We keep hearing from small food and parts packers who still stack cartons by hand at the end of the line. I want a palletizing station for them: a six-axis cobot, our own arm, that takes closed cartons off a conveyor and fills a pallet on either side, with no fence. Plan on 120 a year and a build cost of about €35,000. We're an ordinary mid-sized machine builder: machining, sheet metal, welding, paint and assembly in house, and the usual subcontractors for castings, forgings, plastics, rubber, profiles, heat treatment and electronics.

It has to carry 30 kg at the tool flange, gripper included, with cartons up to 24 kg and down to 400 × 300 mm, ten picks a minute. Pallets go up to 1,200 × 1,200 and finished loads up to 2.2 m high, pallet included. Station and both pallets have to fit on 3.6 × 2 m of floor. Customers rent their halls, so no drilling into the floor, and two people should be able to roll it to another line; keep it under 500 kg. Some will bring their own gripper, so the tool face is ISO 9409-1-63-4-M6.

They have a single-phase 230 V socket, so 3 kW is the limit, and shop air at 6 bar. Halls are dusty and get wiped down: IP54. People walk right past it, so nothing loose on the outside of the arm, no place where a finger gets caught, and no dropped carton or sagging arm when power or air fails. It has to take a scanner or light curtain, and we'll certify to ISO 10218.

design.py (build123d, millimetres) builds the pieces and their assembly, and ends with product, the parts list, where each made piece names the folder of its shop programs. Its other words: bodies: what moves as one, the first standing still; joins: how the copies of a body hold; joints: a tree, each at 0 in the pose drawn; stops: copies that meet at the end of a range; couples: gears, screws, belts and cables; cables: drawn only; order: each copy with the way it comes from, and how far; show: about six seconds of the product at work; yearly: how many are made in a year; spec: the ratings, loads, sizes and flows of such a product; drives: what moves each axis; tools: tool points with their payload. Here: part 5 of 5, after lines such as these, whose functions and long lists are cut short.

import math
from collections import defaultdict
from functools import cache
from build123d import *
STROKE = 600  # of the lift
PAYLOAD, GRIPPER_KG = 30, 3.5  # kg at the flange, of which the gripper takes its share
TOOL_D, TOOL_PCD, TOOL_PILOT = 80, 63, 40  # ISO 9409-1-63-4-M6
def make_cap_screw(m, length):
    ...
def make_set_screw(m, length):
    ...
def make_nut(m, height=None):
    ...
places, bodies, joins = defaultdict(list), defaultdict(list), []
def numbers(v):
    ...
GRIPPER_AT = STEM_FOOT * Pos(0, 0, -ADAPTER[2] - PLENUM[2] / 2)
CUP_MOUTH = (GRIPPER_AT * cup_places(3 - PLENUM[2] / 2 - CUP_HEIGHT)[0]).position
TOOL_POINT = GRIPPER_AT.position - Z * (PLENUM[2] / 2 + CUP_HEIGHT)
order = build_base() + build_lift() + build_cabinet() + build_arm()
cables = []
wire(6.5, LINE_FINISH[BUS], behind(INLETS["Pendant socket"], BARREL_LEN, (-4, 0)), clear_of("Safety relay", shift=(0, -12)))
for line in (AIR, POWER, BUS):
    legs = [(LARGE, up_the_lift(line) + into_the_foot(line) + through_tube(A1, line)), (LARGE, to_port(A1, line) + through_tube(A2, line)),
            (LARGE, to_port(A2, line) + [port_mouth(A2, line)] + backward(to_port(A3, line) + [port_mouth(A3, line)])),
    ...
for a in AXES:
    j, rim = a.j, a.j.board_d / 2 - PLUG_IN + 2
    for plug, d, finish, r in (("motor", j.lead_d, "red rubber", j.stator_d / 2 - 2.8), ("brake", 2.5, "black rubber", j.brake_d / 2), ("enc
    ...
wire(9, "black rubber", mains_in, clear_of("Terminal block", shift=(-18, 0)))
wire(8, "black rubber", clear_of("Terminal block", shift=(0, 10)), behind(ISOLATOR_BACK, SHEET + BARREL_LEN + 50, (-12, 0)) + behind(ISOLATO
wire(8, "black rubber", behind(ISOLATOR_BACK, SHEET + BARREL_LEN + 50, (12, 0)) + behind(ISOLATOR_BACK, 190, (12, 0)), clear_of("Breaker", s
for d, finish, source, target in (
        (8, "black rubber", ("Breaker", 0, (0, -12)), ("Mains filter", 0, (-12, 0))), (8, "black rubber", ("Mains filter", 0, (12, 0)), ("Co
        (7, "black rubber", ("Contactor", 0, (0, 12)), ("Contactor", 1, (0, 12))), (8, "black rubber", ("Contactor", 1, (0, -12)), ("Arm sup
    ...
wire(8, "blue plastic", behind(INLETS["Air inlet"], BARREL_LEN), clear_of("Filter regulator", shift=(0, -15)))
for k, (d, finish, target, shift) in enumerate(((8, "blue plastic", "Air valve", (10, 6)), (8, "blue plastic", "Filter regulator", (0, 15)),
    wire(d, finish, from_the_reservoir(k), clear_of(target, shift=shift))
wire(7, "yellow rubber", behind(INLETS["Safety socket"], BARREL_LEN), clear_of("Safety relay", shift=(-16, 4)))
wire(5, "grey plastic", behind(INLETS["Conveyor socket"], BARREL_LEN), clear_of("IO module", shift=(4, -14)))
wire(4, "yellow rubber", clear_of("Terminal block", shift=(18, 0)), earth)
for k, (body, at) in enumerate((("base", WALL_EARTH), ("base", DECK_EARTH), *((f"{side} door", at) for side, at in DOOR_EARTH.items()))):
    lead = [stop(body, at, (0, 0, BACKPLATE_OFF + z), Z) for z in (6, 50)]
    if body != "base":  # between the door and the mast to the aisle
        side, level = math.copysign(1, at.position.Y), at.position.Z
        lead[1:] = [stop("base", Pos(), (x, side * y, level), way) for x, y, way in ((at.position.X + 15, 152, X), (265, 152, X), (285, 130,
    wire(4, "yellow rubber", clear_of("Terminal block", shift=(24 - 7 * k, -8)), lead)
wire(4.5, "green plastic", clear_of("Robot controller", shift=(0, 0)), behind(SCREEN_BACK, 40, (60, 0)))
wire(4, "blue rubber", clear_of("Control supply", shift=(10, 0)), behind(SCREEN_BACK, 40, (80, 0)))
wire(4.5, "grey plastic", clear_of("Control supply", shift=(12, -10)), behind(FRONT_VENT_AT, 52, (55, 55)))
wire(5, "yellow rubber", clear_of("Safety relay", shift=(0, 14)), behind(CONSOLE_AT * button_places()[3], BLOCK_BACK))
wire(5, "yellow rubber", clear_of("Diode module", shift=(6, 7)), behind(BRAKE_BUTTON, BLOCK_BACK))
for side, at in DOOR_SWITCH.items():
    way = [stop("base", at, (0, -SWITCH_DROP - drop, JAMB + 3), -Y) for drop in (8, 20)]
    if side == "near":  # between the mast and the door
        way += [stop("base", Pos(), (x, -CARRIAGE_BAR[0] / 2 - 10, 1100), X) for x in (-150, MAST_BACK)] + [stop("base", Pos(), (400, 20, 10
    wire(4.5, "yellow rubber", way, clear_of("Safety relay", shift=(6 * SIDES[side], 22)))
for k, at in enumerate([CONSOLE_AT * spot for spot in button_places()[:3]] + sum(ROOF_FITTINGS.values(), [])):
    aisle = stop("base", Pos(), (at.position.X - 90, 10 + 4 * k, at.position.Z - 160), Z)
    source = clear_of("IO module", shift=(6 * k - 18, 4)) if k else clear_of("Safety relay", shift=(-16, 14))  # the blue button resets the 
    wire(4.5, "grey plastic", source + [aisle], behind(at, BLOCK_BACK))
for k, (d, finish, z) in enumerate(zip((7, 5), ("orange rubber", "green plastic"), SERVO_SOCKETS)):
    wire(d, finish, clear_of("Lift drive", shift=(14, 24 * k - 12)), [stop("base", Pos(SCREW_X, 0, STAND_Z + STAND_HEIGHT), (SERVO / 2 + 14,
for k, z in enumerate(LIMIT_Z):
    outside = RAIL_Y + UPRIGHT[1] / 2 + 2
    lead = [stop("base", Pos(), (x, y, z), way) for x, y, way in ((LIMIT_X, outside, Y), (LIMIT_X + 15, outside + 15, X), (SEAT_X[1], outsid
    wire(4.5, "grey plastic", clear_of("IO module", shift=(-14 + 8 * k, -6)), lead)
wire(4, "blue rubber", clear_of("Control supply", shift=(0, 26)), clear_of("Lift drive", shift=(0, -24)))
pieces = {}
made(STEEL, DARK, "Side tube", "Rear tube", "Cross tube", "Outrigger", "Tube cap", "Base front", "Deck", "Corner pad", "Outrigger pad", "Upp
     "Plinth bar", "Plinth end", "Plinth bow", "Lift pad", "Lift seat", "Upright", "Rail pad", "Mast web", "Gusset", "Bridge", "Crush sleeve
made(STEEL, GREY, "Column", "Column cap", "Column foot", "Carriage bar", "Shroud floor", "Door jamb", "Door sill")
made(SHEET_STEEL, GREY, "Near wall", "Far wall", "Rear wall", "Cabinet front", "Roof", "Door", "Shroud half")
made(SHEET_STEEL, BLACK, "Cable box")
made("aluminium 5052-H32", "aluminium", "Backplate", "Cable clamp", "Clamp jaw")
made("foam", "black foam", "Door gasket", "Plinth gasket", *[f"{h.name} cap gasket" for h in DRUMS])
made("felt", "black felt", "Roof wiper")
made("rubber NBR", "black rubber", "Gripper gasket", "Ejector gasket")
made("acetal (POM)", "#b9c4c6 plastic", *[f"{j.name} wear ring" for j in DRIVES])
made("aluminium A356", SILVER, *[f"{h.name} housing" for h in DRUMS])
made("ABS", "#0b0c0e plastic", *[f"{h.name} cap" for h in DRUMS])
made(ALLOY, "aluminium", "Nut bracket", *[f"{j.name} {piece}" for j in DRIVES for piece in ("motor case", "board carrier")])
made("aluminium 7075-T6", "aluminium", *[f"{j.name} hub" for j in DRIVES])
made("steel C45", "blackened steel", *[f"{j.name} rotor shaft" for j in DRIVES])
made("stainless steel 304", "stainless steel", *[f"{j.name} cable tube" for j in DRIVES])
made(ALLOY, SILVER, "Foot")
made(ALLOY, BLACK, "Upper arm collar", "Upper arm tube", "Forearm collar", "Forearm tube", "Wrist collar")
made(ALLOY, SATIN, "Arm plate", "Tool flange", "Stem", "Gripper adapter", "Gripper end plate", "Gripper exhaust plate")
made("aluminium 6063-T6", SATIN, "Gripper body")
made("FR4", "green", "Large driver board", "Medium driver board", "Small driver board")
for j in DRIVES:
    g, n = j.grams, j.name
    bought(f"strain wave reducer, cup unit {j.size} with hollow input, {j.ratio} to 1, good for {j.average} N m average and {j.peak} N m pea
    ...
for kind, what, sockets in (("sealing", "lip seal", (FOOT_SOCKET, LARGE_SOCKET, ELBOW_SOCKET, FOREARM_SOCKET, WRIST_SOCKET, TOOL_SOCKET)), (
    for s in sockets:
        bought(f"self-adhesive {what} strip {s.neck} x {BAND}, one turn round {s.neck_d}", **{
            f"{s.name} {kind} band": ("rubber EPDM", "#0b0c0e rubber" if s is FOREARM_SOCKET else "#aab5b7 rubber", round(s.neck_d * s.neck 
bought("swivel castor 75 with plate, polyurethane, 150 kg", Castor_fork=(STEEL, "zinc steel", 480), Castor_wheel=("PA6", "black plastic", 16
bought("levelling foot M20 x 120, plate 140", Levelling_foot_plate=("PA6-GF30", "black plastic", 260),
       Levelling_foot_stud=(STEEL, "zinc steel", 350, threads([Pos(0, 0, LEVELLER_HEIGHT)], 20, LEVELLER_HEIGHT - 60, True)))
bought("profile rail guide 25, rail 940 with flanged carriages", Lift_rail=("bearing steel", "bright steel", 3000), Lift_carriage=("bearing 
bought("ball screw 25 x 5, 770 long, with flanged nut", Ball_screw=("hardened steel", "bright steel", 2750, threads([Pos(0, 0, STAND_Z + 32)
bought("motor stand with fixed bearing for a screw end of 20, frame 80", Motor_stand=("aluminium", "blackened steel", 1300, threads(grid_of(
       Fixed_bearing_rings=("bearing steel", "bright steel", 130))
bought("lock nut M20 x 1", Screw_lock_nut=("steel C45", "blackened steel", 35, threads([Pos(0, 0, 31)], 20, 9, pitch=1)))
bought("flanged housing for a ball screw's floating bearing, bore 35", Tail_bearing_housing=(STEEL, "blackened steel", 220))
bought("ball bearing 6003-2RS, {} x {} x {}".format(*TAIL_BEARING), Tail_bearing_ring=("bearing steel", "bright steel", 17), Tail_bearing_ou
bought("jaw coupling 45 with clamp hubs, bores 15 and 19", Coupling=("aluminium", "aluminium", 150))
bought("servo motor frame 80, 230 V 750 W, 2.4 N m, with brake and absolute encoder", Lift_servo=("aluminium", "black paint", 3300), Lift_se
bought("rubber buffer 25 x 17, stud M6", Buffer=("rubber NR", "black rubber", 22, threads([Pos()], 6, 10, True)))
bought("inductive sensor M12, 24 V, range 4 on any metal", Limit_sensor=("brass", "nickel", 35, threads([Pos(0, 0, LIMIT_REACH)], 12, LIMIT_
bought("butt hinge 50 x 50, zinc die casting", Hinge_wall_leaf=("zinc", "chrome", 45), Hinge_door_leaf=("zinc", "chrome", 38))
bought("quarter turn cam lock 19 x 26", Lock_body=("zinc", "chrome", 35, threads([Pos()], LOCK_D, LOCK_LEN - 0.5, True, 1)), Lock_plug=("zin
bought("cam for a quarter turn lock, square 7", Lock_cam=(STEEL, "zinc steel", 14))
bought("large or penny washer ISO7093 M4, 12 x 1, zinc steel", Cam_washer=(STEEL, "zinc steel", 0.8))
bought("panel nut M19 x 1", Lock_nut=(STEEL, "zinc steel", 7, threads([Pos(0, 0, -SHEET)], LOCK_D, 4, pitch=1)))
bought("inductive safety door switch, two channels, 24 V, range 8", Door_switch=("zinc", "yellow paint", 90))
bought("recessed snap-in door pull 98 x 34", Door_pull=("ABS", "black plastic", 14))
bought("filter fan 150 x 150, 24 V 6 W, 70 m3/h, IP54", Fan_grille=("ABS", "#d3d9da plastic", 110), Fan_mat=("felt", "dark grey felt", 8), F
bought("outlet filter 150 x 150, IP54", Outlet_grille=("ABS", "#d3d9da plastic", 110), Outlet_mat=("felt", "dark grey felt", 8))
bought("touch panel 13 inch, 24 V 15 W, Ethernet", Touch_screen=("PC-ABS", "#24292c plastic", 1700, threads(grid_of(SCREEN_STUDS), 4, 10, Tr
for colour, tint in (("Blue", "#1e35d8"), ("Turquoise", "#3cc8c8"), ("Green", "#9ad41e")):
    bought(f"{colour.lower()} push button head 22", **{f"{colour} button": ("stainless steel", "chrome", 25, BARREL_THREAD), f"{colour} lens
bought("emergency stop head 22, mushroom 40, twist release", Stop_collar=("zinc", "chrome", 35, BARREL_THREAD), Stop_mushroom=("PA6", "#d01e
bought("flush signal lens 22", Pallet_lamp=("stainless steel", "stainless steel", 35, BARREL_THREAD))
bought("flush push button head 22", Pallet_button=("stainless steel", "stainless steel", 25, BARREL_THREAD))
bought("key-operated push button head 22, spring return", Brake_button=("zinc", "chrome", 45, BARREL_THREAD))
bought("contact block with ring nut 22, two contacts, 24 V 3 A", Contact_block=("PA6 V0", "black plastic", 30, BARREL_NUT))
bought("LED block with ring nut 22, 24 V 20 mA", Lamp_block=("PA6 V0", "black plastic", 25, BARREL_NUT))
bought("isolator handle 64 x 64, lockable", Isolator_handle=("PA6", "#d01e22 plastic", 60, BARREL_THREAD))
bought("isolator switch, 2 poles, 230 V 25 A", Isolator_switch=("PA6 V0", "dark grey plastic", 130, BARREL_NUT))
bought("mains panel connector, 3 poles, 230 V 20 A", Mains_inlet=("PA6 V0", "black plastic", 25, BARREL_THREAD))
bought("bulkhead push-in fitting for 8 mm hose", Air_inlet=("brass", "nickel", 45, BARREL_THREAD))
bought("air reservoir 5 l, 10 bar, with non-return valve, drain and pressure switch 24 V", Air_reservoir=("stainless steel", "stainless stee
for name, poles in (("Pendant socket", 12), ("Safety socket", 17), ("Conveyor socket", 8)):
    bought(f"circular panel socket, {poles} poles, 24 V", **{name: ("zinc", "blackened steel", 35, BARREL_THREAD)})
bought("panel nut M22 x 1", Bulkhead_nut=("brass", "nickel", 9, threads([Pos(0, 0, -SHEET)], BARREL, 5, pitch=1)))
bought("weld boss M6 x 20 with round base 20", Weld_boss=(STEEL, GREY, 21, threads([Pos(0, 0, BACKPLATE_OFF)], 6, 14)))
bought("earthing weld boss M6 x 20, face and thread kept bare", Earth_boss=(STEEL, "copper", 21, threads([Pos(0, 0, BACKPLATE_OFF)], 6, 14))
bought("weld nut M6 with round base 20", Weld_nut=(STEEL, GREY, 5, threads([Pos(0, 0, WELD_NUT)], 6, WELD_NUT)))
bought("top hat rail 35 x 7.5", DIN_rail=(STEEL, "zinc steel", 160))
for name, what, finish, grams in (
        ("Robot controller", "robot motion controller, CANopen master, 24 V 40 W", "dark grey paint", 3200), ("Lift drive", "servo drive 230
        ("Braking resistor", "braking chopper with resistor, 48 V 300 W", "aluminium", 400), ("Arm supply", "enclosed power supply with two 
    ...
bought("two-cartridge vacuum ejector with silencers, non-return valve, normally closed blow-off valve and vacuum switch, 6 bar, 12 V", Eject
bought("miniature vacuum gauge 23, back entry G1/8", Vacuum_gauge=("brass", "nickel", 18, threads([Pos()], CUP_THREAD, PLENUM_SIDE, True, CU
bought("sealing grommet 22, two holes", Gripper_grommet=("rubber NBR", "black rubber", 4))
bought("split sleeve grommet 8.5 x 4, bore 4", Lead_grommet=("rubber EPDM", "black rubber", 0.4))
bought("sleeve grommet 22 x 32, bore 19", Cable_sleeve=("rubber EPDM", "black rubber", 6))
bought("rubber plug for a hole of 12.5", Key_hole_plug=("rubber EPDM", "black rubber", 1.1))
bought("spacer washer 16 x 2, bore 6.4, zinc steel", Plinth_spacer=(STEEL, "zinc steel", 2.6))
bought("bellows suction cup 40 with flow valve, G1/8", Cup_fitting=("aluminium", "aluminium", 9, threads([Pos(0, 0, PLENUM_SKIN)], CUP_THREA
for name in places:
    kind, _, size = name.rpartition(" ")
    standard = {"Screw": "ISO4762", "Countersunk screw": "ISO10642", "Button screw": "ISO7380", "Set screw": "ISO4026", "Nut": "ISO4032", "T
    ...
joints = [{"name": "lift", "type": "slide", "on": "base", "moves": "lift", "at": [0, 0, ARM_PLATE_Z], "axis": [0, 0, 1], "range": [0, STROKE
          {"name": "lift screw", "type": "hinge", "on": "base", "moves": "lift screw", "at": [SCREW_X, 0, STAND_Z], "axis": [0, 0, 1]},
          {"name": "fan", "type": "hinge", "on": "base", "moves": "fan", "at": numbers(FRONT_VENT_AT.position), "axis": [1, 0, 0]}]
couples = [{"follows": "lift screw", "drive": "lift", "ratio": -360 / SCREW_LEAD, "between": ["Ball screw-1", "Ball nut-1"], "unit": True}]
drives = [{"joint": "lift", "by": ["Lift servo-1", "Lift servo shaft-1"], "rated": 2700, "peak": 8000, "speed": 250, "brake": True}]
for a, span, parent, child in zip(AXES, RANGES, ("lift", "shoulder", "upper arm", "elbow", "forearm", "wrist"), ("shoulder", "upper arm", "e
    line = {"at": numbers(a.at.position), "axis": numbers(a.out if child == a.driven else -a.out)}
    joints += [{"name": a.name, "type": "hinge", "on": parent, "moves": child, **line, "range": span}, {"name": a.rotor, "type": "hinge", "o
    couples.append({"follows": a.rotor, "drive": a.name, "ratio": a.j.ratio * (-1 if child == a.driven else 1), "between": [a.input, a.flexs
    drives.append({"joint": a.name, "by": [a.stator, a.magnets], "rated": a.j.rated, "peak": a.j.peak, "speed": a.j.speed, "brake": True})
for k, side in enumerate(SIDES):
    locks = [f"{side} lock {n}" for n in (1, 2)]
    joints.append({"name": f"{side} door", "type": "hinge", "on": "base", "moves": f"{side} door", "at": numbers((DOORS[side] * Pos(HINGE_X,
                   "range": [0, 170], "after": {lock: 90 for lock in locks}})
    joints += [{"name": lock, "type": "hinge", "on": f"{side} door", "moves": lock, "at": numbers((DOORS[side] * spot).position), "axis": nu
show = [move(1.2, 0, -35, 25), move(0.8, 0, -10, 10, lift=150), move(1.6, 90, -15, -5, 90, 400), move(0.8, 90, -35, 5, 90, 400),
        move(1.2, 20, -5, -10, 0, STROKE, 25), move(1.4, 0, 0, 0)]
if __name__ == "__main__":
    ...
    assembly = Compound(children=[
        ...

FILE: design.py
        *[at * make_cap_screw(4, 50) for at in places["Screw M4x50"]],  # Screw M4x50
        *[at * make_cap_screw(4, 8) for at in places["Screw M4x8"]],  # Screw M4x8
        *[at * make_cap_screw(5, 16) for at in places["Screw M5x16"]],  # Screw M5x16
        *[at * make_cap_screw(5, 20) for at in places["Screw M5x20"]],  # Screw M5x20
        *[at * make_cap_screw(6, 12) for at in places["Screw M6x12"]],  # Screw M6x12
        *[at * make_cap_screw(6, 16) for at in places["Screw M6x16"]],  # Screw M6x16
        *[at * make_cap_screw(6, 20) for at in places["Screw M6x20"]],  # Screw M6x20
        *[at * make_cap_screw(6, 25) for at in places["Screw M6x25"]],  # Screw M6x25
        *[at * make_cap_screw(6, 30) for at in places["Screw M6x30"]],  # Screw M6x30
        *[at * make_cap_screw(6, 35) for at in places["Screw M6x35"]],  # Screw M6x35
        *[at * make_cap_screw(8, 12) for at in places["Screw M8x12"]],  # Screw M8x12
        *[at * make_cap_screw(8, 25) for at in places["Screw M8x25"]],  # Screw M8x25
        *[at * make_cap_screw(8, 30) for at in places["Screw M8x30"]],  # Screw M8x30
        *[at * make_cap_screw(8, 55) for at in places["Screw M8x55"]],  # Screw M8x55
        *[at * make_set_screw(3, 8) for at in places["Set screw M3x8"]],  # Set screw M3x8
        *[at * make_nut(20, 10) for at in places["Thin nut M20"]],  # Thin nut M20
    ])

product = {
    "name": "Cobot palletizing station",
    "yearly": 120,
    "pieces": pieces,
    "bodies": dict(bodies),
    "joins": joins,
    "joints": joints,
    "stops": [{"joint": "lift", "at": 0, "between": ["Column foot-1", "Buffer-1"]}, {"joint": "lift", "at": STROKE, "between": ["Nut bracket-1", "Buffer-3"]}],
    "couples": couples,
    "drives": drives,
    "tools": [{"on": "Gripper body-1", "at": numbers(TOOL_POINT), "payload_kg": PAYLOAD - GRIPPER_KG}],
    "cables": cables,
    "order": order,
    "show": show,
    "spec": {"grams": 455000,
             "volts": 230, "watts": 3000,
             "ip": 54,  # of arm, doors and vents; the felt round the lift's shroud keeps out fingers, dust and drips
             "loads": [{"on": "Gripper body-1", "newtons": round(1.5 * 9.81 * (PAYLOAD - GRIPPER_KG)), "way": [0, 0, -1]}],  # the heaviest carton, lifted at half a g
             "flows": [{"of": "air", "bar": 0.6, "in": numbers(CUP_MOUTH), "out": numbers(GRIPPER_AT.position), "bore": 4}],  # vacuum, from one of the cups to the chamber round the ejector
             "mates": [["Tool flange-1", f"PCD {TOOL_PCD}"]]},
}
